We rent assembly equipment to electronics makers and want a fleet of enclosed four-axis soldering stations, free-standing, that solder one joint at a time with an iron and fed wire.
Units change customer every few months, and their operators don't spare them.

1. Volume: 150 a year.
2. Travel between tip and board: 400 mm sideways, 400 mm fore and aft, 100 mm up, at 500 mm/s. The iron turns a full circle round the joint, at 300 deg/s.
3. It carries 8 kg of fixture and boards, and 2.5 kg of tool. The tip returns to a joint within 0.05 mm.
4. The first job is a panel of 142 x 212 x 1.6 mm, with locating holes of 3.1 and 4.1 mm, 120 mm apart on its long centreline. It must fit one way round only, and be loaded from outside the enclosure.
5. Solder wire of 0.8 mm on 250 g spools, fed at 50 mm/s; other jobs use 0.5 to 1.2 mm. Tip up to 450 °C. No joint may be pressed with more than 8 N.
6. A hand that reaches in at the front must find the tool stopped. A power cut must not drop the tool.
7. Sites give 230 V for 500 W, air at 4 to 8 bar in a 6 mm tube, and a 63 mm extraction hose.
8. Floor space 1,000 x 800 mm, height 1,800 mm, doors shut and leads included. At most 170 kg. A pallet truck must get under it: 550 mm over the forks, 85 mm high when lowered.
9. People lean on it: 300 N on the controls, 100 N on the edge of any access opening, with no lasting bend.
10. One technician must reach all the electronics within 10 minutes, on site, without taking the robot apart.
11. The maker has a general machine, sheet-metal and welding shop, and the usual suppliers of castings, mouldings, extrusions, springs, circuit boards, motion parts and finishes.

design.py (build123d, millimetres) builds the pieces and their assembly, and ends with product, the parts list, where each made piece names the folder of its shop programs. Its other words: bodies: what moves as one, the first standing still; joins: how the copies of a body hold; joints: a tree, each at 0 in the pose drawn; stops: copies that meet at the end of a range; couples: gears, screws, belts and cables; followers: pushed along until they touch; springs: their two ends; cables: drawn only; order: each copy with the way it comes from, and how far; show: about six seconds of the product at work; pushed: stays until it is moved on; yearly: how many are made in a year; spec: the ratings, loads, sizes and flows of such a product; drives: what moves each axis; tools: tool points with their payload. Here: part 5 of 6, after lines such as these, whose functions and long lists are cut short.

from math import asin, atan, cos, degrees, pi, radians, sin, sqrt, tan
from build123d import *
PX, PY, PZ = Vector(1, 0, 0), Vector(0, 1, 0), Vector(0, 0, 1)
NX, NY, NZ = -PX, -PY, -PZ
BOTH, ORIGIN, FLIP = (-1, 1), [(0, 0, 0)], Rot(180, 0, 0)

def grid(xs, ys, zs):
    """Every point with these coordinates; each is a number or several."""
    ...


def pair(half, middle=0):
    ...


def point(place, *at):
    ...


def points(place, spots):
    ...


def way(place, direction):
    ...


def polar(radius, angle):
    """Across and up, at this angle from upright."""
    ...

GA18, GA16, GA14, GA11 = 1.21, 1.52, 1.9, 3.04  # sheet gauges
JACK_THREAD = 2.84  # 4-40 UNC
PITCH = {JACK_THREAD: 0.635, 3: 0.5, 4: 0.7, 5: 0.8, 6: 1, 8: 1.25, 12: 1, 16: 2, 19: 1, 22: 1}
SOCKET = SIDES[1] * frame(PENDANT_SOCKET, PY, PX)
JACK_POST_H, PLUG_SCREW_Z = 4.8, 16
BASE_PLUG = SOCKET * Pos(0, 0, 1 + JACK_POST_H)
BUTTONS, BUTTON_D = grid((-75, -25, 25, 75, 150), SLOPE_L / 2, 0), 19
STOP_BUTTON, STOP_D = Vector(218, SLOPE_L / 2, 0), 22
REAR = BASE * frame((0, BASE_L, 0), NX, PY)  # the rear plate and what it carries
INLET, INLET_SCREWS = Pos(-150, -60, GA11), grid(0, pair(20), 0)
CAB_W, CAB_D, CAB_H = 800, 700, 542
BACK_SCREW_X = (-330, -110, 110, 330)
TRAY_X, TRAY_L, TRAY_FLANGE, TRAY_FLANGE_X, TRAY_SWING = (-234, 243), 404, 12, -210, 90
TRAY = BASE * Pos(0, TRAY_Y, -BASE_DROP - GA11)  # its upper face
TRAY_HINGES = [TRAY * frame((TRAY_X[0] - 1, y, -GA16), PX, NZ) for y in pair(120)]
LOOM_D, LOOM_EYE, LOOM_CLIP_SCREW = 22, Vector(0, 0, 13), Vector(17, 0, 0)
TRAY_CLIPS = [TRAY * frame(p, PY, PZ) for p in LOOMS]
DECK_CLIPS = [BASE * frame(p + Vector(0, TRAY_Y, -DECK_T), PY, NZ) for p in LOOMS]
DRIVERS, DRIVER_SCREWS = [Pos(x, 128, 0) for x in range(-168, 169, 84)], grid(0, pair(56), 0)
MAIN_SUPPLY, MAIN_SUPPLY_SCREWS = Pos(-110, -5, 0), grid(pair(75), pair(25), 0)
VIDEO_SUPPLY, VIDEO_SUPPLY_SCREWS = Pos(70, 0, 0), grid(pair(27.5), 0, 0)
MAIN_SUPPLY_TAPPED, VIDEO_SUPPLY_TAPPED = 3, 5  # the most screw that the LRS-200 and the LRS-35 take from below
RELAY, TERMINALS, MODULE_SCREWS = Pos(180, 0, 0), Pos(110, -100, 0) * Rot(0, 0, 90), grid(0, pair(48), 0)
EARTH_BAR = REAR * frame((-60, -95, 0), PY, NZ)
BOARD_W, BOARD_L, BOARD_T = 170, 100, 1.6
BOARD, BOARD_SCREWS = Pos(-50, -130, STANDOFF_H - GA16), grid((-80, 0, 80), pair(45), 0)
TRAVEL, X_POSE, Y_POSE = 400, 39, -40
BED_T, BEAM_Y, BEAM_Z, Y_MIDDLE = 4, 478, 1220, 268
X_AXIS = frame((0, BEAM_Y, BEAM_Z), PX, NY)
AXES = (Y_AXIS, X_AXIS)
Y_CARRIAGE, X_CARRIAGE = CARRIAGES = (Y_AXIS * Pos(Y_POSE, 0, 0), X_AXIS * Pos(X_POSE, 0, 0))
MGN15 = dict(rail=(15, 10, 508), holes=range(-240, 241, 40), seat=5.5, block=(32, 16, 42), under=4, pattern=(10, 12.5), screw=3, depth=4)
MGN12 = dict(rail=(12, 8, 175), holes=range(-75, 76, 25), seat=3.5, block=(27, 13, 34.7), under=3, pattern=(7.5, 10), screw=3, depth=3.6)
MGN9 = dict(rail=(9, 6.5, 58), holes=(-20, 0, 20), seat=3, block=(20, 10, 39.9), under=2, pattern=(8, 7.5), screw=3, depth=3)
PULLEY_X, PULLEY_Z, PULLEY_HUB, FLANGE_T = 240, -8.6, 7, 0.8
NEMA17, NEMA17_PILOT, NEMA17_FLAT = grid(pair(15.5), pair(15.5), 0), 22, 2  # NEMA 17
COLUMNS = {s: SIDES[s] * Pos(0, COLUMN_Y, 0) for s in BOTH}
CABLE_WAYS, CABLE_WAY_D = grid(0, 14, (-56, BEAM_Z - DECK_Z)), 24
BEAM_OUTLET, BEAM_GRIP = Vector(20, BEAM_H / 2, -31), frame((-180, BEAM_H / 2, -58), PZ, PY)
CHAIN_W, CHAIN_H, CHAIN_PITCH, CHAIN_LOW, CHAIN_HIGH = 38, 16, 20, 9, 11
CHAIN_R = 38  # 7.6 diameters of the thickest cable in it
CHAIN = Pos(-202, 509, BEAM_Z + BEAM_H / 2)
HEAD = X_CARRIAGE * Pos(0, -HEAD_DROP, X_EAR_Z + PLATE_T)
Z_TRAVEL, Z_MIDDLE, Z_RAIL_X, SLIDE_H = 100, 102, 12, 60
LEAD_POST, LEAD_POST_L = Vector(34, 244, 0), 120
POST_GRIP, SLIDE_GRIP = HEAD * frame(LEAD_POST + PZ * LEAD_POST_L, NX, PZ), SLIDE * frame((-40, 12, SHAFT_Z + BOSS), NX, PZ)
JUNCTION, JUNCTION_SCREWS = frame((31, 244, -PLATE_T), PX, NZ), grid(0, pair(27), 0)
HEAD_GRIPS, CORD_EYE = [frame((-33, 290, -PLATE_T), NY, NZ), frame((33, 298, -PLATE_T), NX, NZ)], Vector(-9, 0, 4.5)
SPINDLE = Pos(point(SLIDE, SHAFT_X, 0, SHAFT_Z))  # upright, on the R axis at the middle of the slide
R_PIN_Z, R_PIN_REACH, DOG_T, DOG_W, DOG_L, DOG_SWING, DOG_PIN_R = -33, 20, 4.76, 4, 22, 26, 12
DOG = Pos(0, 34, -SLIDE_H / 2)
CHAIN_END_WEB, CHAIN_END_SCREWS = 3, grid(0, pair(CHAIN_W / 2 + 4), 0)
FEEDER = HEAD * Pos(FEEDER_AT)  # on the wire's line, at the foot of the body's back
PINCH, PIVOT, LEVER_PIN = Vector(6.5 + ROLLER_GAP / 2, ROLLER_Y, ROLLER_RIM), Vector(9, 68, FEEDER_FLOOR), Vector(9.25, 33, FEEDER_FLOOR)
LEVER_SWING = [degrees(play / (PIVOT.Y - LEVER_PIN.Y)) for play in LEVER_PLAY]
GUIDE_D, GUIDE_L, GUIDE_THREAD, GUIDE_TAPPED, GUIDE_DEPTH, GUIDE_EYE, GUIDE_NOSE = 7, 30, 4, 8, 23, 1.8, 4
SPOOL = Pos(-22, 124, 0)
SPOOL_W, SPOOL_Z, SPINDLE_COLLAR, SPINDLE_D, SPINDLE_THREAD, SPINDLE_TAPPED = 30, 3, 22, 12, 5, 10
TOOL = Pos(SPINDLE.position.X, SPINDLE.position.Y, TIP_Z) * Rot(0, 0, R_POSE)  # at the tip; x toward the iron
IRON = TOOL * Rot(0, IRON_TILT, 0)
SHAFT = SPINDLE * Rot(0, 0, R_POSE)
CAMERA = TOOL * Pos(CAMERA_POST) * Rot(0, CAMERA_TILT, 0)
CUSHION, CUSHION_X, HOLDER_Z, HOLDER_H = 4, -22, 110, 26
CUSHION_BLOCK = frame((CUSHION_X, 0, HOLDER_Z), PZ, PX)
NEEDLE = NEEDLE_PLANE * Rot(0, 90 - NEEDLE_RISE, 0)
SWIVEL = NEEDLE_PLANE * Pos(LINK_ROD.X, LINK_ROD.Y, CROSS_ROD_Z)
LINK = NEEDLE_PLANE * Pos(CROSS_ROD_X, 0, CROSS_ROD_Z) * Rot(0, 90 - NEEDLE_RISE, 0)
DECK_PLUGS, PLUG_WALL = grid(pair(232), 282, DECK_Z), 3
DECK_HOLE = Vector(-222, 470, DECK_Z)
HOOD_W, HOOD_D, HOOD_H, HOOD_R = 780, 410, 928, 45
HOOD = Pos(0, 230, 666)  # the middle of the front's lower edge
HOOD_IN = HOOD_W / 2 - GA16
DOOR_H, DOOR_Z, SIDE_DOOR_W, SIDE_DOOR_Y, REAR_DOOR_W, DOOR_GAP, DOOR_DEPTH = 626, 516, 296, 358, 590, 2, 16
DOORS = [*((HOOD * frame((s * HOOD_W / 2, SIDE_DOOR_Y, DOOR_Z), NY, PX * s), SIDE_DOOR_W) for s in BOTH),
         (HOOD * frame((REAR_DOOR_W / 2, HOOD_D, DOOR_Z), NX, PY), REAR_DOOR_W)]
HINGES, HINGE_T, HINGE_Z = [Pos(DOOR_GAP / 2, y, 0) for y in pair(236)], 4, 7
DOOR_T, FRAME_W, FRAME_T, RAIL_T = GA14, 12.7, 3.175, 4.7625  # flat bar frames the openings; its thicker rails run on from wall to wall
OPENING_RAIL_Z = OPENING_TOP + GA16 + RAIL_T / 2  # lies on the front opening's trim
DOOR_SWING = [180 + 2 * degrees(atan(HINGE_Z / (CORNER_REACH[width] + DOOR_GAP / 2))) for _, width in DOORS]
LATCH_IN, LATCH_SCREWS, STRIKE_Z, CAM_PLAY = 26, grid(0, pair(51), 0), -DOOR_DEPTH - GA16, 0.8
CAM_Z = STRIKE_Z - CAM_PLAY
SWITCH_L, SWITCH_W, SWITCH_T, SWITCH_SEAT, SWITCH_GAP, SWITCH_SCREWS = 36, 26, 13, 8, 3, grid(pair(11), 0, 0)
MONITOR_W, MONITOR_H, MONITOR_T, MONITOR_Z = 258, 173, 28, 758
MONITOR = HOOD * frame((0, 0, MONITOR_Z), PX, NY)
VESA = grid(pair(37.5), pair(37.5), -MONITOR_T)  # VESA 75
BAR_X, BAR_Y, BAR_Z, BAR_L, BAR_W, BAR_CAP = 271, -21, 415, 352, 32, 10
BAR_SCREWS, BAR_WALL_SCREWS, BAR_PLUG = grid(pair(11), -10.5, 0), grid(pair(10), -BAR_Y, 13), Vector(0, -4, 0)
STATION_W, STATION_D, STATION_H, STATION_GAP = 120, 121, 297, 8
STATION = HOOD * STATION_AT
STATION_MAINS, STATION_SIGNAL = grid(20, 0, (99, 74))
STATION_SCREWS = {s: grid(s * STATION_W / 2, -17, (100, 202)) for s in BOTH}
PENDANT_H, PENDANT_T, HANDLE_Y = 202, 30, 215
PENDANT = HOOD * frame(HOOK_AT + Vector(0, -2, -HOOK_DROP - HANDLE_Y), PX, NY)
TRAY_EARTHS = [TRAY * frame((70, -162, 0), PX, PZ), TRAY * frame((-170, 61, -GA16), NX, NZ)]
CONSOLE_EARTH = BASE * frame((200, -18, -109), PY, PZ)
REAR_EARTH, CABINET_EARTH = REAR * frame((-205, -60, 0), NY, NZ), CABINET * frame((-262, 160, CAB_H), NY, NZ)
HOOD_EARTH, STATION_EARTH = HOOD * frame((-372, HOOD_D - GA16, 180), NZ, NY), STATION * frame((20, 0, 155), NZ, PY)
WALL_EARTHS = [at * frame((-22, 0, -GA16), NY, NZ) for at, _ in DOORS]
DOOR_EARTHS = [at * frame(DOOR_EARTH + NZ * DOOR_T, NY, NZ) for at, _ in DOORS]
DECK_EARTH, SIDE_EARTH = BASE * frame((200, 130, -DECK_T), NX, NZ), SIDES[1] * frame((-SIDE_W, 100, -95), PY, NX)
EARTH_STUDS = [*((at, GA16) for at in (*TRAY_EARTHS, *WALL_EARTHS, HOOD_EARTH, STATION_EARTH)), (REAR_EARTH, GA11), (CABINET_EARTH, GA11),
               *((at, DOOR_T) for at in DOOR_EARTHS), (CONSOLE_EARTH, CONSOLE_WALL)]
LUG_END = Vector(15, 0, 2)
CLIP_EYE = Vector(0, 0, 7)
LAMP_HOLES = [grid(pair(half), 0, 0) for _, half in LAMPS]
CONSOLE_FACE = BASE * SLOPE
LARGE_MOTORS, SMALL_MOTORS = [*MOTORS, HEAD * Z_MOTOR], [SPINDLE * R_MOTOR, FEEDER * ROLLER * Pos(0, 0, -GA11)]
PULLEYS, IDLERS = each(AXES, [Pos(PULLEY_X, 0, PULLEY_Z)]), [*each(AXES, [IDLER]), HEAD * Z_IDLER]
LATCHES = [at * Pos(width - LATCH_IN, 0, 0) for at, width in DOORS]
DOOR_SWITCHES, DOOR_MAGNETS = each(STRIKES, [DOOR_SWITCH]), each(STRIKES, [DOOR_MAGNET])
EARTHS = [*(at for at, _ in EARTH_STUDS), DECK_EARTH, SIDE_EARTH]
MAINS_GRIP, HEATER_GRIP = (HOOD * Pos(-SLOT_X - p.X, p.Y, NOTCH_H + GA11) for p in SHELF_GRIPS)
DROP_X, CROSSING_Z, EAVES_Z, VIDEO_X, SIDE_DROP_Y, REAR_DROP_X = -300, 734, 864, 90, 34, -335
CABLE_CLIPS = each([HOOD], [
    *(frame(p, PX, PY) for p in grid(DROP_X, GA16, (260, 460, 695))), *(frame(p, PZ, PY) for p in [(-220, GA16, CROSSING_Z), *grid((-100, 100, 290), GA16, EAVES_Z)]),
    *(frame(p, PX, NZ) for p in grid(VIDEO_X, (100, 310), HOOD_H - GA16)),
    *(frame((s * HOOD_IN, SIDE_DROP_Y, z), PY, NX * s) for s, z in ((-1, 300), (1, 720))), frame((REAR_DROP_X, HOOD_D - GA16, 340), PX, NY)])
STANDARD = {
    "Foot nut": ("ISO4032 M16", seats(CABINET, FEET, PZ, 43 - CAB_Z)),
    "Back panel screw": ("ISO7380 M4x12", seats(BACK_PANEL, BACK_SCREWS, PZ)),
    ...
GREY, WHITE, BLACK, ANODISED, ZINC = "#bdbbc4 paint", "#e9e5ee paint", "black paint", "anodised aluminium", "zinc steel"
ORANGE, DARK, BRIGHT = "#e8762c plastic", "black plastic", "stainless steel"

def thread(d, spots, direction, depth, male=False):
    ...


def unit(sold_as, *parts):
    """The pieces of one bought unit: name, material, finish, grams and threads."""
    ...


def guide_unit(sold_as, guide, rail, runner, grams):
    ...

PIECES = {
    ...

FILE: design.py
    **unit("panel nut M22 x 1", ("Stop nut", "steel", ZINC, None, thread(STOP_D, ORIGIN, PZ, 3))),
    **unit("rocker switch KCD3 250 V 15 A", ("Rocker", "PA6", DARK, 9)),
    **unit("D-sub 9 panel socket", ("Pendant socket", "steel", ZINC, 7)),
    **unit("D-sub jack post, M3 to 4-40 UNC", ("Jack post", "brass", "chrome", None, thread(3, ORIGIN, NZ, 5, True) + thread(JACK_THREAD, [(0, 0, JACK_POST_H)], NZ, 4.2))),
    **unit("D-sub 9 moulded cable plug", ("Base plug", "PVC", ORANGE, 20)),
    **unit("D-sub thumb screw 4-40 UNC", ("Plug screw", "steel", ORANGE, 2, thread(JACK_THREAD, [(0, 0, -3.5)], PZ, 5, True))),
    **unit("mains inlet C14 250 V with 6.3 A slow fuse and filter", ("Mains inlet", "PA6", DARK, 70)),
    **unit("round connector GX12, socket and plug", ("Deck plug", "zinc", "chrome", 20, thread(12, ORIGIN, NZ, 10, True))),
    **unit("stepper driver DM542, 20 to 50 V, 4.2 A", ("Driver", "aluminium", BLACK, 280)),
    **unit("power supply LRS-200-24, 110 or 230 V to 24 V 8.8 A", ("Main supply", "aluminium", "aluminium", 660, thread(4, MAIN_SUPPLY_SCREWS, PZ, MAIN_SUPPLY_TAPPED))),
    **unit("power supply LRS-35-12, 110 or 230 V to 12 V 3 A", ("Video supply", "aluminium", "aluminium", 230, thread(3, VIDEO_SUPPLY_SCREWS, PZ, VIDEO_SUPPLY_TAPPED))),
    **unit("safety relay 24 V, six two-channel inputs, monitored reset, instant and 0.3 s delayed contacts 10 A",
           ("Safety relay", "PA6", "#e6c419 plastic", 200)),
    **unit("barrier terminal strip, 8 ways, 15 A", ("Terminal strip", "PA6", DARK, 55)),
    **unit("earth bar, 8 ways", ("Earth bar", "brass", "brass")),
    **unit("toothed ring lug M4 for 1.5 mm2", ("Earth lug", "copper", ZINC)),
    **unit("blind rivet nut M4, thin head", ("Panel rivet nut", "steel", ZINC, None, thread(4, [(0, 0, -4)], NZ, 7))),
    **unit("blind rivet nut M3, thin head", ("Lid rivet nut", "steel", ZINC, None, thread(3, [(0, 0, -3)], NZ, 6))),
    **unit("ribbed push-in cable bush 24 x 13", ("Deck bush", "PA6", DARK)),
    **unit("ribbed push-in cable bush 24 x 28", ("Base bush", "PA6", DARK)),
    **unit("ribbed push-in cable bush 24 x 8", ("Beam bush", "PA6", DARK)),
    **unit("ribbed push-in cable bush 16 x 8", ("Head bush", "PA6", DARK)),
    **unit("ribbed push-in cable bush 5 x 5", ("Feeder bush", "PA6", DARK)),
    **unit("self-adhesive cable clip for 8", ("Cable clip", "PA6", "white plastic")),
    **unit("screw-on loom clip for 22", ("Loom clip", "PA6", DARK)),
    **unit("washer 6.5 x 3.2 x 1", ("Idler washer", "steel", ZINC)),
    **unit("wave spring washer for bearing 6002, 80 N at 1.5", ("Wave spring", "spring steel", "steel", 0.8)),
    **guide_unit("linear guide MGN15C, rail 508 with two blocks", MGN15, "Rail", "Block", (530, 59)),
    **guide_unit("linear guide MGN12C, rail 175 with two blocks", MGN12, "Z rail", "Z block", (114, 34)),
    **guide_unit("linear guide MGN9H, rail 58 with one block, 18 N m in pitch and yaw", MGN9, "Cushion rail", "Cushion block", (22, 26)),
    **unit("stepper motor 57 x 56, shaft 8, 1.2 N m, 2.8 A", ("Large motor", "steel", BLACK, 510), ("Large rotor", "steel", "steel", 190)),
    **unit("stepper motor 57 x 56, shaft 8, 1.2 N m, 2.8 A, with power-off brake 1 N m, 24 V 4 W", ("Z motor", "steel", BLACK, 880), ("Z rotor", "steel", "steel", 220)),
    **unit("stepper motor 42 x 40, 0.4 N m, 1.5 A", ("Small motor", "steel", BLACK, 215, thread(3, NEMA17, NZ, 5)), ("Small rotor", "steel", "steel", 65)),
    **unit("timing pulley HTD 3M, 20 teeth, for 15, bore 8", ("Pulley", "aluminium", "aluminium", None, thread(3, [(4, 0, PULLEY_HUB / 2)], PX, 5))),
    **unit("timing pulley GT2, 20 teeth, for 10, bore 8", ("Z pulley", "aluminium", "aluminium", None, thread(3, [(4, 0, PULLEY_HUB / 2)], PX, 5))),
    **unit("timing pulley GT2, 20 teeth, for 6, bore 5", ("R pinion", "aluminium", "aluminium", None, thread(3, [(2.5, 0, PULLEY_HUB / 2)], PX, 5.5))),
    **unit("timing pulley GT2, 60 teeth, for 6, bore 15", ("R pulley", "aluminium", "aluminium", None, thread(3, [(7.5, 0, PULLEY_HUB / 2)], PX, 5))),
    **unit("timing belt HTD 1020-3M-15", ("Belt", "rubber", "black rubber")),
    **unit("timing belt GT2 520 x 10", ("Z belt", "rubber", "black rubber")),
    **unit("timing belt GT2 180 x 6", ("R belt", "rubber", "black rubber")),
    **unit("slotted photoelectric sensor 5 to 24 V, NPN", ("Home sensor", "PBT", DARK)),
    **unit("slotted photoelectric sensor 5 to 24 V, NPN, slit 0.3", ("Wire sensor", "PBT", DARK)),
    **unit("drag chain 12 x 30, R38, with end links", ("Drag chain", "PA6", DARK)),
    **unit("end bracket for drag chain 12 x 30, with M3 inserts", ("Chain end", "PA6", DARK, None, thread(3, CHAIN_END_SCREWS, NZ, 8))),
    **unit("hexagon spacer M3 x 120, male and female", ("Lead post", "steel", ZINC, None, thread(3, ORIGIN, NZ, 6, True) + thread(3, [(0, 0, LEAD_POST_L)], NZ, 8))),
    **unit("junction box with keyed sockets, 32 ways", ("Junction box", "PA6", "grey plastic", 45)),
    **unit("shoulder screw M3, shoulder 4 x 6", ("Lever pivot", "steel", BRIGHT, None, thread(3, ORIGIN, NZ, 5, True))),
    **unit("shoulder screw M3, shoulder 4 x 5", ("Dog pivot", "steel", BRIGHT, None, thread(3, ORIGIN, NZ, 5, True))),
    **unit("solder tube end fitting M4", ("Tube fitting", "steel", BRIGHT, None, thread(GUIDE_THREAD, ORIGIN, NZ, 6, True))),
    **unit("spool of solder wire 0.8, 250 g", ("Spool", "tin", "#1f9a55 plastic", 265)),
    **unit("flat knurled screw DIN 653 M5 x 8", ("Spool screw", "steel", ZINC, None, thread(SPINDLE_THREAD, ORIGIN, NZ, 8, True))),
    **unit("flat knurled screw DIN 653 M3 x 10", ("Cleaner lid screw", "steel", ZINC, None, thread(3, ORIGIN, NZ, 10, True))),
    **unit("flange nut DIN 6923 M5", ("Hood nut", "steel", ZINC, None, thread(5, ORIGIN, PZ, 5))),
    **unit("pen camera 10 mm, 12 V 1 W", ("Camera", "steel", BRIGHT, 35)),
    **unit("knurled thumb screw M4 x 9", ("Thumb screw", "steel", BRIGHT, None, thread(4, ORIGIN, PZ, 9, True))),
    **unit("robot soldering iron 48 V 150 W with sensor and tip", ("Iron", "steel", BRIGHT, 110), ("Iron tip", "copper", "blackened steel")),
    **unit("solder wire needle for 0.8 with tube nut", ("Needle", "steel", BRIGHT)),
    **unit("steel wool pad", ("Steel wool", "felt", "steel", 25)),
    **unit("bent brass air pipe 6 x 1 with swivel union M8 and nozzle, 1 MPa", ("Air pipe", "brass", "brass"), ("Pipe nozzle", "brass", "brass"),
           ("Pipe union", "brass", "brass", None, thread(8, ORIGIN, NZ, 10, True))),
    **unit("metal push-in elbow, M8 inside with sealant, for tube 6, 1 MPa", ("Hose elbow", "brass", "chrome", None, thread(8, ORIGIN, PY, 11))),
    **unit("flanged spigot for fume hose 63", ("Fume spigot", "steel", ZINC)),
    **unit("air regulator with water separator and gauge, 1 MPa", ("Regulator", "aluminium", BLACK, 110), ("Gauge", "PC", "#b3261e plastic")),
    **unit("solenoid air valve 2/2, 24 V 3 W, 1 MPa", ("Air valve", "aluminium", "aluminium", 70)),
    **unit("bulkhead push-in union for tube 6, 1 MPa", ("Air inlet", "brass", "chrome", None, thread(12, ORIGIN, NZ, 14, True))),
    **unit("butt hinge 42 x 50", ("Fixed leaf", "zinc", "chrome"), ("Door leaf", "zinc", "chrome")),
    **unit("flush quarter-turn latch 28 x 114 with detent", ("Latch case", "zinc", "chrome", 85, thread(3, LATCH_SCREWS, PZ, 4.4)), ("Latch housing", "PA6", DARK, 25),
           ("Latch lever", "zinc", "chrome", None, thread(3, [(0, 0, CAM_Z - GA14 + 0.1)], PZ, 8))),
    **unit("monitor 10.1 inch, 12 V 8 W, VESA 75", ("Monitor", "ABS", DARK, 750, thread(4, VESA, PZ, 8)), ("Monitor screen", "glass", "#3f8f9c plastic")),
    **unit("LED bar lamp 220, 12 V 4 W", ("Front lamp", "aluminium", "white plastic", 80, thread(4, LAMP_HOLES[0], PZ, 8))),
    **unit("LED bar lamp 200, 12 V 4 W", ("Side lamp", "aluminium", "white plastic", 75, thread(4, LAMP_HOLES[1], PZ, 8))),
    **unit("coded magnetic safety switch 36 x 26 x 13, 24 V, two channels, on within 5", ("Door switch", "PBT", DARK)),
    **unit("coded actuator 36 x 26 x 13 for a magnetic safety switch", ("Door magnet", "PBT", DARK)),
    **unit("cord grip clip for a cable of 6", ("Iron cord grip", "PA6", DARK)),
    **unit("cord grip clip for a cable of 5", ("Cord grip", "PA6", DARK)),
    **unit("cord grip clip for a cable of 4", ("Camera cord grip", "PA6", DARK)),
    **unit("rubber grommet 6 in 11", ("Grommet", "rubber", "black rubber")),
    **unit("rubber grommet 15 in 20", ("Station grommet", "rubber", "black rubber")),
    **unit("safety light curtain 330, 24 V 3 W, emitter and receiver", ("Curtain bar", "aluminium", "#e8b514 paint", 380), ("Curtain lens", "PC", DARK),
           *((cap, "PA6", DARK, None, thread(3, BAR_SCREWS, NZ, 7)) for cap in ("Curtain top cap", "Curtain plug cap"))),
    **unit("soldering station 230 V 150 W with thermostat, fuse and thermal cut-out",
           ("Station case", "aluminium", WHITE, 2800, [t for s in BOTH for t in thread(3, STATION_SCREWS[s], NX * s, 6)]),
           ("Station panel", "PC", DARK), ("Station display", "glass", "#4a544c plastic"), ("Station key", "ABS", "#d8c22a plastic"), ("Station switch", "PA6", "#c8281e plastic")),
    **unit("teach pendant 24 V 2 W, RS-232", ("Pendant", "ABS", "#25232b plastic", 380), ("Pendant handle", "ABS", ORANGE), ("Pendant plug", "PVC", ORANGE),
           ("Pendant screen", "glass", "#8fb4ea plastic"), ("Menu key", "ABS", "#c4c8dc plastic"), ("Number key", "ABS", "#c4d0e8 plastic"),
           ("Jog key", "ABS", "#54403c plastic"), ("Function key", "ABS", "#3a78c0 plastic")),
    **{name: {**piece, "prop": True} for name, piece in
       unit("panel of circuit boards to be soldered", ("Work panel", "FR4", "#124a48 plastic"), ("Work connector", "PA6", "white plastic")).items()},
}


# ---------------------------------------------------------------- order of assembly
def names(listed):
    """Copies from "Rail-1..2, Belt-1, Deck screw"; a name without numbers is the only copy, or all of a standard part."""
    found = []
    for item in listed.split(", "):
        name, _, numbers = item.partition("-")
        first, _, last = (numbers or f"1..{len(STANDARD[name][1]) if name in STANDARD else 1}").partition("..")
        found += [f"{name}-{k}" for k in range(int(first), int(last or first) + 1)]
    return found


def lot(name, k, size):
    """The k-th lot of so many copies."""
    return f"{name}-{(k - 1) * size + 1}..{k * size}"


def put(listed, direction=None, travel=40, **more):
    return {"put": names(listed), **({} if direction is None else {"from": direction, "travel": travel}), **more}


def reach_in(listed, *moves):
    return {"put": names(listed), "path": list(moves)}


def wind(listed):
    return {"put": names(listed), "in_place": "wound"}


def group(name, steps, direction, travel=60):
    return [{"group": name, "steps": steps}, {"put": ["@" + name], "from": direction, "travel": travel}]


def both_sides(name, size, travel=40):
    return [put(lot(name, k, size), direction, travel) for k, direction in ((1, NX), (2, PX))]


def members(steps):
    return [copy for step in steps for copy in (members(step["steps"]) if "group" in step else step["put"]) if copy[0] != "@"]


def earth_number(at):
    return next(k for k, other in enumerate(EARTHS, 1) if other is at)


def stud_steps(*places):
    return [put(f"Earth stud-{earth_number(at)}", way(at, NZ), 15) for at in places]


def lug_steps(at, *way_out):
    k, studs = earth_number(at), len(EARTH_STUDS)
    return [reach_in(copy, way(at, PZ) * 30, *way_out) for copy in (f"Earth lug-{k}", f"Earth nut-{k}" if k <= studs else f"Earth screw-{k - studs}")]


def earth_steps(at):
    return [*stud_steps(at), *lug_steps(at)]


def out_of_hood(at):
    """The way from just off a place on the hood's inside to its middle, and out below."""
    return point(HOOD, 0, HOOD_D / 2, HOOD_H / 2) - point(at, 0, 0, 30), NZ * HOOD_H


def inside_hood(name, places, numbers=None):
    return [reach_in(f"{name}-{k}", way(at, PZ) * 30, *out_of_hood(at)) for k, at in enumerate(places, 1) if k in (numbers or [k])]


def idler_steps(k, wheel, up):
    return [put(wheel, up), put(f"Idler washer-{k}", up), put(f"Idler screw-{k}", up)]


def motor_steps(k, motor, wheel, screws):
    up, along = way(LARGE_MOTORS[k - 1], PZ), way(LARGE_MOTORS[k - 1], PX)
    drive = [put(motor), put(wheel, up), put(f"Pulley screw-{k}", along)]
    return [*group(f"motor {k}", drive, -up, 100), put(screws, -up, 80), put(f"Home sensor-{k}", -up, 90), put(lot("Sensor screw", k, 2), -up, 80)]


def rail_steps(rails, blocks, screws, up, shift):
    """The screws of one half go in with the blocks pushed along to the other."""
    places = STANDARD[screws][1]
    middle = sum((at.position for at in places), Vector()) / len(places)
    halves = {s: ", ".join(f"{screws}-{k}" for k, at in enumerate(places, 1) if ((at.position - middle).dot(shift) > 1) == (s > 0)) for s in BOTH}
    return [put(f"{rails}, {blocks}", up), *(put(halves[s], up, aside={copy: shift * -s for copy in names(blocks)}) for s in BOTH)]


def axis_steps(k, axis):
    along, across, up = (way(AXES[k - 1], v) for v in (PX, PY, PZ))
    bars = [step for n, inward in ((2 * k - 1, -along), (2 * k, along))
            for step in group(f"stop {n}", [put(f"Stop bar-{n}"), put(lot("Buffer", n, 2), inward)], up)]
    return [
        *rail_steps(lot("Rail", k, 2), lot("Block", k, 4), f"{axis} rail screw", up, along * 120), *bars, put(lot("Stop bar screw", k, 4), up),
        *motor_steps(k, f"Large motor-{k}, Large rotor-{k}", f"Pulley-{k}", lot("Motor screw", k, 4)),
        *group(f"tensioner {k}", [put(f"Tension block-{k}"), put(f"Idler post-{k}", up)], -up, 90),
        put(lot("Tension washer", k, 2), -up, 70), put(lot("Tension screw", k, 2), -up, 70), *idler_steps(k, f"Idler-{k}, Idler hub-{k}", up), wind(f"Belt-{k}"),
        *group(f"anchor {k}", [put(f"Belt anchor-{k}"), put(f"Home flag-{k}", -along), put(f"Flag screw-{k}", -along)], up),
        put(f"Belt jaw-{k}", up), put(lot("Jaw screw", k, 2), across, 12, aside={copy: along * 120 for copy in names(lot("Block", k, 4))}),
        put(f"{axis} carriage", up), put(f"{lot('Block screw', k, 16)}, {lot('Anchor screw', k, 2)}", up)]


def door_steps(k, kind, studs):
    out = way(DOORS[k - 1][0], PZ)
    leaf, glass = (f"{kind} {piece}-{k if kind == 'Side' else 1}" for piece in ("door", "window"))
    return [put(leaf), put(f"Window stud-{studs}, {lot('Magnet stud', k, 2)}", out), *earth_steps(DOOR_EARTHS[k - 1]),
            put(f"Door magnet-{k}", -out), put(lot("Magnet nut", k, 2), -out),
            put(glass, -out), put(f"Window washer-{studs}", -out), put(f"Window nut-{studs}", -out),
            put(f"Latch case-{k}, Latch housing-{k}, Latch lever-{k}", out),
            put(f"{lot('Latch screw', k, 2)}, Latch cam-{k}", -out), put(f"Cam washer-{k}", -out), put(f"Cam screw-{k}", -out),
            put(f"{lot('Fixed leaf', k, 2)}, {lot('Door leaf', k, 2)}", out), put(lot("Door leaf screw", k, 4), out), put(lot("Door leaf nut", k, 4), -out)]


def wall_steps(k, wall, rails, out):
    strike = [put(f"Door strike-{k}"), put(lot("Door switch nut", k, 2), -out)]
    return group(f"wall {k}", [put(wall), put(rails, -out), put(lot("Door post", k, 2), -out), *group(f"strike {k}", strike, -out)], out)


def hang_door(k):
    out = way(DOORS[k - 1][0], PZ)
    cam = names(f"Latch cam-{k}, Cam washer-{k}, Cam screw-{k}")
    bare = [{**step, "put": rest} for step in DOOR_STEPS[k - 1] if (rest := [copy for copy in step["put"] if copy not in cam])]
    return [put(f"Door switch-{k}", out), put(lot("Door switch screw", k, 2), out), *group(f"door {k}", bare, out), put(lot("Fixed leaf screw", k, 4), out),
            *(reach_in(copy, out * -150, NZ * HOOD_H) for copy in (lot("Fixed leaf nut", k, 4), *cam))]


def curtain_steps(k):
    upper, lower = 2 * k - 1, 2 * k
    return [put(f"Curtain bar-{k}, Curtain lens-{k}, Curtain top cap-{k}, Curtain plug cap-{k}", PZ, 50), put(f"Curtain bracket-{upper}", NY),
            put(lot("Wall screw", upper, 2), NY), put(lot("Curtain screw", upper, 2), PZ), put(lot("Curtain screw", lower, 2), NZ)]


CABINET_STEPS = [
    put("Cabinet post-1..4"), put("Front foot rail, Rear rail-1", NZ, 50), put("Side foot rail-1..2", NZ, 50), put("Foot bush-1..4", NZ, 50),
    put("Cabinet floor", PZ, 520), put("Front rail, Rear rail-2", PZ, 50), put("Side rail-1..2", PZ, 50), put("Front panel", NY), *both_sides("Side panel", 1),
    *group("cabinet top", [put("Cabinet top"), *stud_steps(CABINET_EARTH)], PZ), put("Panel rivet nut-1..8", PY),
    *(step for k in range(1, 5) for step in group(f"foot {k}", [put(f"Levelling foot-{k}, Foot pad-{k}"), put(f"Foot nut-{k}", PZ, 100)], NZ))]
CONSOLE_OUT = way(CONSOLE_FACE, PZ)
CONSOLE_STEPS = [put("Console"), *earth_steps(CONSOLE_EARTH), put("Button-1..5, Green ring, Amber ring-1..4, Stop switch, Stop mushroom", CONSOLE_OUT),
                 put("Button nut-1..5, Stop nut", -CONSOLE_OUT)]
TABLE_STEPS = [*group("table", [put("Table"), put("Fixture pin, Thick fixture pin", PZ)], PZ), put("Table screw", PZ), put("Fixture", PZ), put("Fixture screw", PZ)]
CLEANER_STEPS = [put("Cleaner foot"), put("Cleaner box", PZ), reach_in("Hose elbow", PX * 10, PZ * 90), put("Air pipe, Pipe union, Pipe nozzle", NY),
                 put("Steel wool", PZ, 110), put("Lid rivet nut-1..2", NX), put("Cleaner lid", PZ), put("Cleaner lid screw-1..2", NX)]
BASE_STEPS = [
    put("Deck"), put("Deck plug-1..2, Deck bush", PZ), put("Deck plug nut, Loom clip-3..4", NZ), put("Loom clip screw", NZ),
    put("Left base side", NX), put("Right base side", PX), put("Deck screw", NZ),
    *lug_steps(DECK_EARTH), *lug_steps(SIDE_EARTH), *both_sides("Column dowel", 2), put("Slot nut-1..6", PY, 400), put("Hood stud", PZ),
    put("Corner block-1..2", NY), put("Corner screw", NY), *group("console", CONSOLE_STEPS, NY),
    *both_sides("Console cap", 1), *both_sides("Cap screw", 4), *both_sides("Console screw", 2),
    put("Rocker-1..2, Pendant socket", PX), put("Jack post-1..2", PX),
    put("Y bed", PZ), *axis_steps(1, "Y"), put("Y cover", PZ),
    *(step for k, end in ((1, PY), (2, NY)) for step in (put(f"Y end plate-{k}", PZ), put(f"{lot('End plate screw', k, 2)}, {lot('Y cover screw', k, 2)}", end))),
    *TABLE_STEPS, *group("rear plate", [put("Rear plate"), *earth_steps(REAR_EARTH), put("Earth bar", NY), put("Earth bar screw", NY)], PY),
    put("Rear plate screw, Mains inlet", PY, 60), put("Inlet screw", PY),
    *group("cleaner", CLEANER_STEPS, PZ), put("Regulator, Gauge, Air valve", PZ), put("Cleaner screw, Air screw", PZ, 120)]
BRIDGE_STEPS = [
    *group("beam", [put("Beam"), *both_sides("Beam dowel", 2), *axis_steps(2, "X"), put("Drag chain, Beam bush-2, Cord grip-2", PZ, 20), put("Chain screw, Grip screw-2", PZ, 20)], PZ),
    *group("left column", [put("Left column"), put("Beam bush-1", PX)], NX), put("Right column", PX), put("Base bush", PX),
    *both_sides("Column bolt", 4, 60), *both_sides("Beam bolt", 4, 60), put("X cover", NY), put("X cover screw", NY)]
LEVER_STEPS = [put("Pinch lever"), put("Pinch inner ring, Pinch outer ring", NY), put("Pinch screw", NY)]
FEEDER_STEPS = [
    put("Feeder body"), {"group": "outlet", "steps": [put("Outlet guide"), put("Jam ring", PZ)]}, {"put": ["@outlet"], "path": [PZ * 12, NY * 40]},
    put("Feeder bush", NX), put("Lever pin", NY), put("Feeder arm", PY),
    put("Small motor-2, Small rotor-2", PY), put("Feed motor screw, Feed roller", NY), put("Roller screw", NX),
    *group("pinch lever", LEVER_STEPS, NY), put("Lever pivot", NY), put("Wire guide", PZ), put("Inlet eye", PZ), put("Tube fitting", NZ),
    put("Wire sensor", PY), put("Sensor screw-9..10", PY), put("Pinch spring", PX), put("Pressure screw", PX), put("Feeder lid", NY), put("Feeder lid screw", NY),
    put("Spool spindle", NY), put("Spindle screw", PY), *(put(piece, NY, 60) for piece in ("Spool", "Spool washer", "Spool spring", "Spool screw"))]
PLATE_STEPS = [
    put("Back plate"), put("Z idler post, Z rail pin", NY), *rail_steps("Z rail", "Z block-1..2", "Z rail screw", NY, PZ * 45),
    *(step for k, inward in ((1, NZ), (2, PZ)) for step in group(f"z stop {k}", [put(f"Z stop-{k}"), put(lot("Z buffer", k, 2), inward)], NY)), put("Z stop screw", NY),
    *motor_steps(3, "Z motor, Z rotor", "Z pulley", "Z motor screw"), put("Z motor washer", NY), put("Z motor nut", NY),
    *group("chain arm", [put("Chain arm"), put("Chain end", NZ), put("Chain end screw", PZ)], PY, 120), put("Junction box, Head bush, Iron cord grip, Camera cord grip", PY),
    put("Junction screw, Chain arm screw, Grip screw-6..7", PY), *(put(piece, NY) for piece in ("Lead post", "Cord grip-1", "Grip screw-1")),
    *group("feeder", FEEDER_STEPS, PY), put("Feeder arm screw", PY)]
SHAFT_STEPS = [put("Output shaft"), put("R stop pin", NY)]

SLIDE_STEPS = [
    put("Z slide"), put("Dog pin", NZ), put("R inner ring-1, R outer ring-1", PZ, 70), *group("shaft", SHAFT_STEPS, NZ, 100),
    put("Inner spacer", PZ, 90), put("R inner ring-2, R outer ring-2", PZ, 50), put("Wave spring", PZ), put("R motor plate", PZ), put("R plate screw", PZ),
    put("Shaft ring", PZ), put("R pulley", PZ), put("Pulley screw-5", way(SHAFT, PX)), put("R flag", PZ), put("Shaft nut", PZ), put("R dog", NZ), put("Dog pivot", NZ),
    *group("r sensor", [put("R sensor bracket"), put("Home sensor-4", PY), put("Sensor screw-7..8", PY)], PY), put("R bracket screw", PZ),
    put("Home flag-3", PZ), put("Flag screw-3", PZ), put("Cord grip-5", NY), put("Grip screw-5", NY)]
Z_STEPS = [
    *group("z slide", SLIDE_STEPS, NY), put("Z slide screw", NY, 100), put("Z belt jaw", PZ, 50), put("Jaw screw-5..6", NX),
    put("Small motor-1, Small rotor-1", NZ), put("R motor screw, R pinion", PZ), put("Pulley screw-4", PX, 12), wind("R belt")]
HEAD_STEPS = [
    {"group": "back plate", "steps": PLATE_STEPS}, {"put": ["@back plate"], "path": [PZ * 35, NY * 150]}, put("Head dowel", NY), put("Head screw", NY),
    *idler_steps(3, "Z idler, Z idler hub", NY), wind("Z belt"), *Z_STEPS,
    *(step for k, end, side in ((1, "Head floor", NZ), (2, "Head lid", PZ))
      for step in group(f"head cover {k}", [put(f"Head cover-{k}"), put(f"Head cheek-{k}", NX), put(end, side)], NY, 150)), *both_sides("Head cover screw", 4, 15)]
IRON_X, IRON_Y, IRON_Z = (way(IRON, v) for v in (PX, PY, PZ))
IRON_STEPS = [
    *group("iron holder", [put("Iron holder"), put("Cushion pin", -IRON_X)], IRON_X), put("Holder screw", IRON_X), put("Cushion spring", IRON_X),
    put("Iron, Iron tip", IRON_Z, 130), put("Iron screw", IRON_X), put("Needle collar", -IRON_Z, 80), put("Collar screw-1", IRON_X), put("Link rod", -IRON_Z),
    put("Collar screw-2", -IRON_X), put("Swivel clamp", -IRON_Z), put("Link screw-1", way(SWIVEL, NX)), put("Cross rod", way(SWIVEL, NY)), put("Link screw-2", way(SWIVEL, PX)),
    *group("needle", [put("Needle link"), put("Needle", way(NEEDLE, PZ)), put("Link screw-3", way(LINK, NX)), put("Link screw-4", way(LINK, PX))], way(LINK, PY))]
TOOL_STEPS = [
    put("Cushion base"), *rail_steps("Cushion rail", "Cushion block", "Cushion rail screw", IRON_X, IRON_Z * 9), *IRON_STEPS,
    put("Arc plate", IRON_Y), put("Cushion base screw, Camera arm", IRON_Y), *group("clamp", [put("Shaft clamp"), put("Key pin", way(TOOL, PX))], IRON_Y),
    put("Arc screw", -IRON_Y), put("Camera post", -IRON_Y), put("Camera post screw", IRON_Y),
    put("Camera", way(CAMERA, PZ), 70), put("Thumb screw", -IRON_Y)]
TRAY_STEPS = [
    put("Tray"), put("Board standoff, Module nut", NZ), put("Tray hinge nut", PZ), *(step for at in TRAY_EARTHS for step in earth_steps(at)),
    put("Driver-1..5, Main supply, Video supply, Safety relay, Terminal strip, Loom clip-1..2, Control board", PZ),
    put("Module screw, Board screw", PZ), put("Main supply washer", NZ), put("Main supply screw, Video supply screw", NZ),
    put("Fixed leaf-7..8, Door leaf-7..8", NZ), put("Tray hinge screw", NZ)]
BOTTOM_STEPS = [put("Bottom cover"), put("Tray nut, Cover hinge nut", PZ), put("Rubber mount-1..4", NZ), put("Mount nut-1..4", PZ),
                put("Hinge packer-1..2", NZ), *group("tray", TRAY_STEPS, NZ, 100), put("Cover hinge screw, Tray screw", NZ)]
ROBOT_STEPS = [*BASE_STEPS, *BRIDGE_STEPS, *HEAD_STEPS, *group("tool", TOOL_STEPS, NZ, 35), put("Clamp screw", way(TOOL, NX)),
               *group("bottom", BOTTOM_STEPS, NZ, 100), put("Bottom screw", NZ)]
DOOR_STEPS = [door_steps(1, "Side", "1..8"), door_steps(2, "Side", "9..16"), door_steps(3, "Rear", "17..28")]
WALLS = [("Left hood side", "Side door rail-1..2", NX), ("Right hood side", "Side door rail-3..4", PX), ("Hood back", "Rear door rail-1..2", PY)]
HOOD_STEPS = [
    put("Hood shell"), put("Opening trim, Monitor bracket", PY), put("Opening rail", PY), put("Opening post-1..2", PY),
    *(step for k, wall in enumerate(WALLS, 1) for step in wall_steps(k, *wall)), put("Hood shelf-1..2", NZ, 130), *stud_steps(*WALL_EARTHS, HOOD_EARTH),
    *(step for at in (*WALL_EARTHS, HOOD_EARTH) for step in lug_steps(at, *out_of_hood(at))),
    *(reach_in(copy, PZ * 150, PX * 200, NZ * HOOD_H) for copy in ("Cord grip-3..4", "Grip screw-3..4")), *inside_hood("Cable clip", CABLE_CLIPS),
    put("Air inlet", PY), *inside_hood("Air inlet nut", STANDARD["Air inlet nut"][1]), put("Monitor, Monitor screen", NY), put("Monitor screw", PY),
    reach_in("Front lamp", PY * 35, PX * 200, PY * 100, NZ * HOOD_H), put("Lamp screw-1..2", NY), reach_in("Side lamp", PX * 200, NZ * HOOD_H), put("Lamp screw-3..4", NX),
    *inside_hood("Fume nut", STANDARD["Fume nut"][1]), put("Fume spigot", PY), put("Fume screw", PY),
    put("Grommet-1..4", NY), put("Grommet-5", NX), put("Pendant hook, Curtain bracket-2, Curtain bracket-4", NY),
    *group("station bracket", [put("Station bracket"), *earth_steps(STATION_EARTH)], NY), put("Station grommet", PY),
    put("Wall screw-3..4, Wall screw-7..13", NY), *inside_hood("Wall nut", STANDARD["Wall nut"][1], (3, 4, *range(7, 14))),
    put("Station case, Station panel, Station display, Station key-1..3, Station switch", NY), *both_sides("Station screw", 2),
    *curtain_steps(1), *curtain_steps(2), *inside_hood("Wall nut", STANDARD["Wall nut"][1], (1, 2, 5, 6)), *hang_door(1), *hang_door(2), *hang_door(3)]
PENDANT_PARTS = "Pendant, Pendant handle, Pendant plug, Pendant screen, Menu key-1..3, Number key-1..12, Jog key-1..9, Function key-1..7"
WORK_PARTS = "Work panel, Work connector-1..12"
OUT_OF_CABINET = [NZ * 200, PY * CAB_D]
ORDER = [
    *CABINET_STEPS, *group("robot", ROBOT_STEPS, PZ), reach_in("Mount nut-5..8", *OUT_OF_CABINET), *lug_steps(CABINET_EARTH, *OUT_OF_CABINET),
    put("Back panel", PY), put("Back panel screw", PY),
    *group("hood", HOOD_STEPS, PZ, 850),
    *(reach_in(lot("Hood nut", k, 3), PZ * 150, inward * 40, NY * 600) for k, inward in ((1, PX), (2, NX))),
    put(PENDANT_PARTS, PZ, turn={"at": point(PENDANT, 0, HANDLE_Y + 3.5, 11), "axis": PX, "angle": -90}),
    put("Base plug", PX), put("Plug screw-1..2", PX), put(WORK_PARTS, PZ, 15)]

# ---------------------------------------------------------------- bodies, joins and joints
# A copy belongs to the first of these that lists it.
CARRIED = {
    **{f"{axis} rotor": names(f"Large rotor-{k}, Pulley-{k}, Pulley screw-{k}") for k, axis in enumerate("yx", 1)},
    "z rotor": names("Z rotor, Z pulley, Pulley screw-3"),
    "y idler": names("Idler-1"), "x idler": names("Idler-2"), "z idler": names("Z idler"),
    "r dog": names("R dog"),
    "r rotor": names("Small rotor-1, R pinion, Pulley screw-4"),
    "feed": names("Small rotor-2, Feed roller, Roller screw"),
    "pinch roller": names("Pinch outer ring"),
    "pinch lever": members(LEVER_STEPS),
    "spool": names("Spool"),
    "iron": members(IRON_STEPS) + names("Cushion block"),
    "tool": members(TOOL_STEPS + SHAFT_STEPS) + names("Clamp screw, R inner ring-1..2, Inner spacer, Shaft ring, R pulley, Pulley screw-5, R flag, Shaft nut"),
    "z slide": members(Z_STEPS) + names("Z block-1..2"),
    "head": members(HEAD_STEPS) + names("X carriage, Block-5..8, Block screw-17..32, Belt anchor-2, Belt jaw-2, Jaw screw-3..4, Anchor screw-3..4, Home flag-2, Flag screw-2"),
    "table": members(TABLE_STEPS) + names(f"Y carriage, Block-1..4, Block screw-1..16, Belt anchor-1, Belt jaw-1, Jaw screw-1..2, Anchor screw-1..2, Home flag-1, Flag screw-1, {WORK_PARTS}"),
    **{f"latch {k}": names(f"Latch lever-{k}, Latch cam-{k}, Cam washer-{k}, Cam screw-{k}") for k in (1, 2, 3)},
    "frame": names("Fixed leaf-1..8"),
    "tray": members(TRAY_STEPS),
    **{f"tray screw {k}": [f"Tray screw-{k}"] for k in (1, 2)},
    **{f"door {k}": members(steps) for k, steps in enumerate(DOOR_STEPS, 1)},
}
OWNER = {copy: body for body, listed in reversed(CARRIED.items()) for copy in listed}
BODIES = {body: [copy for copy in CARRIED[body] if OWNER[copy] == body] for body in ("frame", *CARRIED)}


def joined(how, some, others):
    """Each of some with each of others."""
    return [[a, b, how] for a in names(some) for b in names(others)]


def paired(how, some, others):
    """Some, shared out evenly and in order among others."""
    some, others = names(some), names(others)
    return [[a, others[k * len(others) // len(some)], how] for k, a in enumerate(some)]


# Screws on the axes, the head and the tool, and the shaft's nut, are set with medium thread locker, which no join names
JOINS = [
    # The cabinet is MIG welded; its sheets are stitched.
    *joined("weld", "Front rail, Front foot rail", "Cabinet post-1..2"), *joined("weld", "Rear rail-1..2", "Cabinet post-3..4"),
    *joined("weld", "Side rail-1, Side foot rail-1", "Cabinet post-1, Cabinet post-3"), *joined("weld", "Side rail-2, Side foot rail-2", "Cabinet post-2, Cabinet post-4"),
    *joined("weld", "Foot bush-1..2", "Front foot rail"), *paired("weld", "Foot bush-3..4", "Side foot rail-1..2"),
    *joined("weld", "Cabinet top", "Front rail, Rear rail-2, Side rail-1..2"), *joined("weld", "Cabinet floor", "Front foot rail, Rear rail-1, Side foot rail-1..2"),
    *joined("weld", "Front panel", "Cabinet post-1, Front foot rail"), *joined("weld", "Side panel-1", "Cabinet post-3, Side foot rail-1"),
    *joined("weld", "Side panel-2", "Cabinet post-2, Side foot rail-2"),  # the panels' other two edges are tacked across their gap
    # Hood, head cover and cleaning box are TIG welded, and their outer seams ground.
    *joined("weld", "Left hood side, Right hood side, Hood back, Opening trim, Monitor bracket, Hood shelf-1..2", "Hood shell"),
    *joined("weld", "Left hood side, Right hood side, Hood shelf-1..2, Side door rail-1..4", "Hood back"), *paired("weld", "Hood shelf-1..2", "Left hood side, Right hood side"),
    *(join for k, (wall, rails, _) in enumerate(WALLS, 1)
      for join in (*joined("weld", f"{rails}, {lot('Door post', k, 2)}, Door strike-{k}", wall), *joined("weld", lot("Door post", k, 2), rails))),
    *paired("weld", "Side door rail-1..4", "Rear door rail-1..2, Rear door rail-2, Rear door rail-1"),
    *paired("weld", "Door strike-1..3", "Door post-2, Door post-4, Door post-6"),
    *joined("weld", "Opening rail, Opening post-1..2", "Hood shell, Opening trim"), *joined("weld", "Opening rail", "Left hood side, Right hood side, Opening post-1..2"),
    *joined("weld", "Head floor", "Head cover-1, Head cheek-1"), *joined("weld", "Head lid", "Head cover-2, Head cheek-2"),
    *paired("weld", "Head cheek-1..2", "Head cover-1..2"), *joined("weld", "Cleaner box", "Cleaner foot"),
    *joined("press", "Tray nut, Cover hinge nut", "Bottom cover"), *joined("press", "Board standoff, Module nut, Tray hinge nut", "Tray"),
    *paired("press", "Door switch nut", "Door strike-1..3"), *paired("press", "Magnet stud", "Side door-1..2, Rear door"), *joined("press", "Fume nut", "Hood back"),
    *paired("press", "Earth stud", "Tray, Tray, Left hood side, Right hood side, Hood back, Hood back, Station bracket, Rear plate, Cabinet top, Side door-1..2, Rear door, Console"),
    *paired("press", "Deck bush, Base bush, Beam bush-1..2, Head bush", "Deck, Left base side, Left column, Beam, Back plate"),
    *paired("crimp", "Panel rivet nut-1..8", ", ".join(["Rear rail-1..2"] * len(BACK_SCREW_X))), *joined("crimp", "Lid rivet nut-1..2", "Cleaner box"),
    *paired("press", "Window stud-1..16", "Side door-1..2"), *joined("press", "Window stud-17..28", "Rear door"),
    *paired("press", "Column dowel", "Left base side, Right base side"), *joined("press", "Beam dowel", "Beam"), *joined("press", "Fixture pin, Thick fixture pin", "Table"),
    *paired("press", "Idler post-1..2, Z idler post", "Tension block-1..2, Back plate"), *joined("press", "Z rail pin", "Back plate"), *joined("press", "Head dowel", "X carriage"),
    *joined("press", "R inner ring-1..2, R stop pin", "Output shaft"), *joined("press", "Wire guide, Outlet guide, Lever pin, Feeder bush", "Feeder body"),
    *paired("press", "Cushion pin, Key pin, Jam ring", "Iron holder, Shaft clamp, Outlet guide"), *joined("press", "Dog pin", "Z slide"),
    *joined("snap", "Rocker-1..2", "Right base side"),
    *joined("snap", "Grommet-1..4", "Hood shell"), *paired("snap", "Grommet-5, Station grommet", "Left hood side, Station bracket"),
    *paired("glue", "Buffer", "Stop bar-1..4"), *paired("glue", "Z buffer", "Z stop-1..2"),
    *joined("glue", "Cable clip-1..9", "Hood shell"), *paired("glue", "Cable clip-10..12", "Left hood side, Right hood side, Hood back"),
    *joined("clamp", "Shaft clamp", "Output shaft"), *joined("solder", "Work connector-1..12", "Work panel"),
    *paired("rests", "Work panel, Pendant handle, Steel wool", "Fixture, Pendant hook, Cleaner foot"),
]

X_RANGE, Y_RANGE, Z_RANGE = pair(TRAVEL / 2, -X_POSE), pair(TRAVEL / 2, -Y_POSE), pair(Z_TRAVEL / 2)
TRAY_UNSCREWED = 12 * 360


def joint(name, kind, on, moves, place, axis=PZ, **more):
    return {"name": name, "type": kind, "on": on, "moves": moves, "at": place.position, "axis": way(place, axis), **more}


def hinge(name, on, place, axis=PZ, **more):
    return joint(name, "hinge", on, name, place, axis, **more)


JOINTS = [
    joint("y", "slide", "frame", "table", Y_CARRIAGE, PX, range=Y_RANGE),
    joint("x", "slide", "frame", "head", X_CARRIAGE, PX, range=X_RANGE),
    joint("z", "slide", "head", "z slide", SPINDLE, range=Z_RANGE),
    joint("r", "hinge", "z slide", "tool", SPINDLE, range=pair(180)),
    joint("cushion", "slide", "tool", "iron", IRON * CUSHION_BLOCK, PX, range=[0, CUSHION]),
    *(hinge(f"{axis} {wheel}", on, places[k]) for k, (axis, on) in enumerate(zip("yxz", ("frame", "frame", "head")))
      for wheel, places in (("rotor", LARGE_MOTORS), ("idler", IDLERS))),
    hinge("r rotor", "z slide", SMALL_MOTORS[0]),
    hinge("r dog", "z slide", SPINDLE * DOG, range=pair(DOG_SWING)),
    hinge("feed", "head", SMALL_MOTORS[1]),
    hinge("pinch lever", "head", FEEDER * Pos(PIVOT), range=LEVER_SWING, holds_by="load"),  # its spring presses it on the wire
    hinge("pinch roller", "pinch lever", FEEDER * Pos(PINCH)),
    hinge("spool", "head", FEEDER * SPOOL, holds_by=names("Spool washer, Spool")),
    *(hinge(f"door {k}", "frame", at * Pos(DOOR_GAP / 2, 0, HINGE_Z), NY, range=[0, DOOR_SWING[k - 1]], after={f"latch {k}": 90}, holds_by="hand")
      for k, (at, _) in enumerate(DOORS, 1)),
    *(hinge(f"latch {k}", f"door {k}", at, range=[0, 90], holds_by=names(f"Latch case-{k}, Latch lever-{k}")) for k, at in enumerate(LATCHES, 1)),
    *(joint(f"tray screw {k}", "screw", "frame", f"tray screw {k}", at, pitch=PITCH[4], range=[0, TRAY_UNSCREWED], comes_out=True)
      for k, at in enumerate(STANDARD["Tray screw"][1], 1)),
    hinge("tray", "frame", TRAY_HINGES[0] * Pos(0, 0, HINGE_Z), NY, range=[0, TRAY_SWING], after={f"tray screw {k}": TRAY_UNSCREWED for k in (1, 2)},
          holds_by=names("Tray screw-1, Tray")),
]


# ---------------------------------------------------------------- cables
def on_bodies(course):
    """(body, point) for each point of a course, in which a body's name goes before its points."""
    body, found = "frame", []
    for item in course:
        if isinstance(item, str):
            body = item
        else:
            found.append((body, Vector(tuple(item)[:3])))
    return found


def laid(d, *course, finish="black rubber"):
    spots = on_bodies(course)
    radii = [(*item, 5 * d)[3] for item in course if not isinstance(item, str)]
    runs = [b - a for (_, a), (_, b) in zip(spots, spots[1:])]
    through = [[*spots[0], runs[0].normalized()]]
    for k, ((body, at), before, after) in enumerate(zip(spots[1:], runs, runs[1:])):
        r = min(radii[k + 1], before.length * (0.48 if k else 0.9), after.length * (0.48 if k < len(runs) - 2 else 0.9))
        through += [[body, at - before.normalized() * r, before.normalized()], [body, at + after.normalized() * r, after.normalized()]]
    return {"d": d, "finish": finish, "through": [*through, [*spots[-1], runs[-1].normalized()]]}


def hung(d, *course, finish="black rubber"):
    """A cable in a free curve."""
    spots = on_bodies(course)
    return {"d": d, "finish": finish,
            "through": [[body, at, (spots[min(k + 1, len(spots) - 1)][1] - spots[max(k - 1, 0)][1]).normalized()] for k, (body, at) in enumerate(spots)]}


def bridged(d, a, b, z, finish="black rubber"):
    """A wire that rises from one terminal on the tray, crosses at height z and drops on another."""
    return laid(d, "tray", a, (a.X, a.Y, z), (b.X, b.Y, z), b, finish=finish)


def dropped(d, *course, finish="black rubber"):
    """A cable whose last run drops on a terminal from the height of the point before."""
    *before, end = course
    return laid(d, *before, (end.X, end.Y, Vector(before[-1]).Z), end, finish=finish)


BOARD_PORTS = {  # the board's keyed sockets
    **{f"driver {k}": (-66 + 18 * k + 14 * (k > 3), 42) for k in range(5)}, "y home": (42, 42), "x home": (60, 42),
    "head": (76, 24), "relay": (76, 0), "supply": (76, -20), "valve": (-76, 18),
    **{f"button {k}": (-66 + 18 * k + 14 * (k > 3), -42) for k in range(5)}, "pendant": (42, -42), "station": (62, -42)}
PORT = {name: point(TRAY * BOARD, *at, BOARD_T) for name, at in BOARD_PORTS.items()}
DRIVER_SIGNAL, DRIVER_POWER, DRIVER_MOTOR = ([point(TRAY * at, 32, y, 22) for at in DRIVERS] for y in (-26, 12, 34))
MAIN_TERMINAL, VIDEO_TERMINAL = points(TRAY * MAIN_SUPPLY, grid(101, (-42, -14, 14, 42), 18)), points(TRAY * VIDEO_SUPPLY, grid(43, pair(25), 18))
RELAY_PORT = dict(zip(("mushroom", "rocker", "reset", "curtain 0", "curtain 1", "door 0", "door 1", "door 2", "board", "supply", "drives"),
                      points(TRAY * RELAY, grid([5 * k - 17.5 for k in range(8)], -35, 30) + grid((-15, 0, 15), 35, 30))))
STRIP = points(TRAY * TERMINALS, grid(0, range(-35, 36, 10), 12))
BOX_PORT = dict(zip(("brake", "spare", "r", "z", "video", "slide", "z motor", "heater", "signals", "feed", "feed motor", "wire", "jam", "iron", "camera", "z home"),
                    points(HEAD * JUNCTION, [*grid(pair(8), range(-16, 17, 8), 26), *grid(15, (-12, 0, 12), 20), (15, 12, 9), (-4, -22, 15), (3.5, 22, 16)])))
DOOR_LEADS = [points(at, [*grid((-SWITCH_L / 2, -32), 0, SWITCH_T / 2), *grid((-32, 46), 0, -19)]) for at in DOOR_SWITCHES]
EARTH_WAYS = [points(EARTH_BAR, grid(0, y, (50, 9))) for y in range(-35, 36, 10)]
MONITOR_INLET, SLIDE_FORK = point(MONITOR, -90, 60, -MONITOR_T), point(SLIDE_GRIP, CORD_EYE) + PZ * 10
CHAIN_Z = [CHAIN.position.Z + CHAIN_H / 2 + z for z in (0, 2 * CHAIN_R)]
CHAIN_LANE = {"video": -12.6, "z": -7.7, "r": -2.8, "feed": 1.6, "signals": 6.5, "heater": 11.9}  # six chain cables lie side by side
POWER, SIGNALS = 0, 1
LOOM_PLACES = [polar(radius, 360 * k / n) for radius, n in ((0, 1), (4.8, 6), (8.7, 12)) for k in range(n)]
LOOM_BIGHT, LOOM_R, SLIDE_BIGHT_Z = 62, 50, 1190


def over_hinge(loom, k):
    """The course of a loom's k-th lead: through the deck's clip, round a bight that straightens as the tray swings down, through the tray's clip and up."""
    across, out = LOOM_PLACES[k]
    (x, y, high), (_, _, low) = (point(clips[loom], LOOM_EYE) + Vector(0, across, s * out) for clips, s in ((DECK_CLIPS, 1), (TRAY_CLIPS, -1)))
    return [(x + 65, y, high), (x - LOOM_BIGHT - out, y, high, LOOM_R), "tray", (x - LOOM_BIGHT - out, y, low, LOOM_R), *grid(x + 32 + out, y, (low, low + 44))]


def down_column(y, out):
    """The course from the beam's left end down the column into the base, this far off the middle of the bushes."""
    low, high = points(COLUMNS[-1], CABLE_WAYS)
    return [*grid(-300 - out, low.Y + y, (high.Z + out, low.Z - out)), (-215, low.Y + y, low.Z - out)]


def through_chain(name):
    """The course from a socket of the head's junction box to the drag chain's fixed end."""
    port, x, y = BOX_PORT[name], CHAIN.position.X - CHAIN_R, CHAIN.position.Y + CHAIN_LANE[name]
    return ["head", port, (port.X, y, port.Z), (port.X, y, CHAIN_Z[1]), "frame", (x, y, CHAIN_Z[1], CHAIN_R), (x, y, CHAIN_Z[0], CHAIN_R), (-28, y, CHAIN_Z[0])]


def from_head(name, y, out):
    """The course through the drag chain, the beam and the left column."""
    outlet = point(X_AXIS, BEAM_OUTLET)
    return [*through_chain(name), *grid(outlet.X - out, outlet.Y + y, (1298, BEAM_Z + out)), *down_column(y, out)]


def earth_wire(*course):
    return laid(2.5, *course, finish="#9cb82c rubber")


def lug_lead(lug):
    return points(lug, [LUG_END, LUG_END + PX * 12])


def gripped(grip, direction):
    """A straight run through a cord grip."""
    return [point(grip, CORD_EYE) + direction * along for along in (-12, -5, 5, 12)]


def under(grip, z):
    eye = point(grip, CORD_EYE)
    return eye.X, eye.Y, z, CHAIN_R


def on_front(*spots):
    """Points (x, z) of the hood in the clips behind its front."""
    return [point(HOOD, x, GA16 + CLIP_EYE.Z, z) for x, z in spots]


def down_front(x):
    """The drop behind the hood's front, past the inside of the opening's rail."""
    wall, clear = GA16 + CLIP_EYE.Z, GA16 + FRAME_W + 5
    return [point(HOOD, x, y, z) for y, z in ((wall, OPENING_RAIL_Z + 43), (clear, OPENING_RAIL_Z + 15), (clear, OPENING_RAIL_Z - 15),
                                              (wall, OPENING_RAIL_Z - 43), (wall, 128))]


def behind(button, depth):
    return points(CONSOLE_FACE, [button + NZ * depth, button + NZ * 55])


def through_deck(x, y, z):
    """The course from the hood's left shelf through the deck's bush, this far off its middle, down to the height z."""
    x, y = DECK_HOLE.X + x, DECK_HOLE.Y + y
    return [(x - 62, y - 85, 796), (x - 30, y - 22, 825), (x, y, 825), (x, y, z)]


CABLES = [
    # mains
    laid(6, point(REAR * INLET, 0, 0, -42), (150, 560, 723), (222, 560, 745), (222, 133, 728), (256, 133, 728)),
    dropped(5, (256, 133, 719), (205, 133, 719), *over_hinge(POWER, 4), STRIP[0]),
    bridged(5, STRIP[1], MAIN_TERMINAL[0], 710), bridged(5, STRIP[2], VIDEO_TERMINAL[0], 716),
    dropped(5, point(STATION, STATION_MAINS + NY * STATION_GAP), (-345, 262, 854), (-345, 300, 795), *gripped(MAINS_GRIP, PY), (-345, 372, 795),
            *through_deck(-4, 3, 745), *over_hinge(POWER, 5), STRIP[3]),
    # earth
    earth_wire(point(REAR * INLET, -15, -8, -42), (165, 575, 715), *EARTH_WAYS[0]),
    earth_wire(*lug_lead(REAR_EARTH), (195, 590, 684), *EARTH_WAYS[1]),
    earth_wire(*lug_lead(SIDE_EARTH), (252, 230, 688), (252, 572, 688), *EARTH_WAYS[2]),
    earth_wire(*lug_lead(CONSOLE_EARTH), (246, 170, 680), (246, 566, 680), *EARTH_WAYS[3]),
    earth_wire(*lug_lead(DECK_EARTH), (160, 230, 762), (55, 565, 755), *EARTH_WAYS[4]),
    earth_wire(*lug_lead(HOOD_EARTH), (-372, 625, 793), (-372, 420, 793), *through_deck(-5, -4, 750), (-200, 570, 700), *EARTH_WAYS[5]),
    earth_wire(*lug_lead(STATION_EARTH), (-355, 246, 878), (-365, 246, 850), (-365, 246, 793), (-384, 258, 793), (-384, 360, 793), (-350, 392, 799),
               *through_deck(6, -1, 750), (-195, 576, 700), *EARTH_WAYS[6]),
    earth_wire(*EARTH_WAYS[7][::-1], (40, 560, 750), *over_hinge(POWER, 13), (110, 198, 725), (110, 198, 667), lug_lead(TRAY_EARTHS[0])[0]),
    earth_wire("tray", *lug_lead(TRAY_EARTHS[1]), (-210, 425, 635), "frame", (-245, 435, 595), (-262, 460, 600), *lug_lead(CABINET_EARTH)[::-1]),
    *(earth_wire(*lug_lead(wall), point(wall, 35, 0, 45), f"door {k}", point(leaf, 35, 0, 45), *lug_lead(leaf)[::-1])
      for k, (wall, leaf) in enumerate(zip(WALL_EARTHS, DOOR_EARTHS), 1)),
    # 24 V
    bridged(4, MAIN_TERMINAL[3], RELAY_PORT["supply"], 724, "red rubber"), bridged(3, MAIN_TERMINAL[1], PORT["supply"], 706, "red rubber"),
    bridged(4, RELAY_PORT["drives"], DRIVER_POWER[4], 720, "red rubber"),
    *(bridged(3, a + PY * 3, b + NY * 3, 708, "red rubber") for a, b in zip(DRIVER_POWER, DRIVER_POWER[1:])),
    # stop circuit, in cables of several cores: mushroom, drive rocker, reset, curtain and doors
    dropped(4, *behind(STOP_BUTTON, 34), *over_hinge(SIGNALS, 7), RELAY_PORT["mushroom"]),
    dropped(4, (256, 168, 736), (235, 168, 736), *over_hinge(SIGNALS, 8), RELAY_PORT["rocker"]),
    dropped(3, *behind(BUTTONS[3] + PX * 4, 28), *over_hinge(SIGNALS, 13), RELAY_PORT["reset"]),
    *(dropped(4, at + NZ * 15, at + NZ * 42, (-120, 300, 745), *over_hinge(SIGNALS, 9 + k), RELAY_PORT[f"curtain {k}"]) for k, at in enumerate(DECK_PLUGS)),
    *(hung(5, (s * BAR_X, 205, 869), (s * BAR_X, 205, 850), (s * 268, 210, 826), (s * 268, 226, 819), (s * 268, 238, 819), (s * 258, 258, 845), (s * 240, 276, 852),
           (s * 232, 282, 832), at + PZ * 33) for s, at in zip(BOTH, DECK_PLUGS)),
    dropped(4, *DOOR_LEADS[0], *points(HOOD, grid(CLIP_EYE.Z - HOOD_IN, SIDE_DROP_Y, (390, 265))), (-370, 264, 885), (-370, 264, 799), (-315, 270, 793),
            *through_deck(-1, -7, 748), *over_hinge(SIGNALS, 1), RELAY_PORT["door 0"], finish="grey rubber"),
    dropped(4, *DOOR_LEADS[1], *points(HOOD, grid(HOOD_IN - CLIP_EYE.Z, SIDE_DROP_Y, (642, 800))),
            *on_front((335, EAVES_Z), (-143, EAVES_Z), (-143, CROSSING_Z + 2), (DROP_X - 2, CROSSING_Z + 2)), *down_front(DROP_X - 2),
            *through_deck(3, -6, 748), *over_hinge(SIGNALS, 2), RELAY_PORT["door 1"], finish="grey rubber"),
    dropped(4, *DOOR_LEADS[2], *points(HOOD, grid(REAR_DROP_X, HOOD_D - GA16 - CLIP_EYE.Z, (390, 265))), *grid(REAR_DROP_X, 620, (885, 793)), (REAR_DROP_X, 410, 793),
            *through_deck(1, 7, 748), *over_hinge(SIGNALS, 3), RELAY_PORT["door 2"], finish="grey rubber"),
    bridged(3, RELAY_PORT["board"], PORT["relay"], 734),
    # signals
    *(bridged(3, PORT[f"driver {k}"], at, 708, "grey rubber") for k, at in enumerate(DRIVER_SIGNAL[:4])),
    bridged(3, PORT["driver 4"], DRIVER_SIGNAL[4], 728, "grey rubber"),
    *(dropped(4, *behind(at, 28), *over_hinge(SIGNALS, 14 + k), PORT[f"button {k}"], finish="grey rubber") for k, at in enumerate(BUTTONS)),
    dropped(3, point(SOCKET, 0, 0, -9), (240, 202, 733), (215, 202, 750), *over_hinge(SIGNALS, 6), PORT["pendant"], finish="grey rubber"),
    hung(5.5, point(PENDANT, 0, -46, PENDANT_T / 2), (374, 212, 1180), (362, 200, 1100), (378, 180, 950), (418, 168, 790), (427, 152, 677), (414, 122, 575), (411, 118, 455),
         (443, 150, 318), (478, 152, 418), (474, 156, 538), (412, 166, 655), (372, 196, 715), (347, 202, 732), point(BASE_PLUG, 0, 0, 46), finish="#ee8a48 rubber"),
    dropped(3, point(STATION, STATION_SIGNAL + NY * STATION_GAP), (-345, 250, 829), (-320, 290, 793), *through_deck(-7, -0.5, 748),
            *over_hinge(SIGNALS, 11), PORT["station"], finish="grey rubber"),
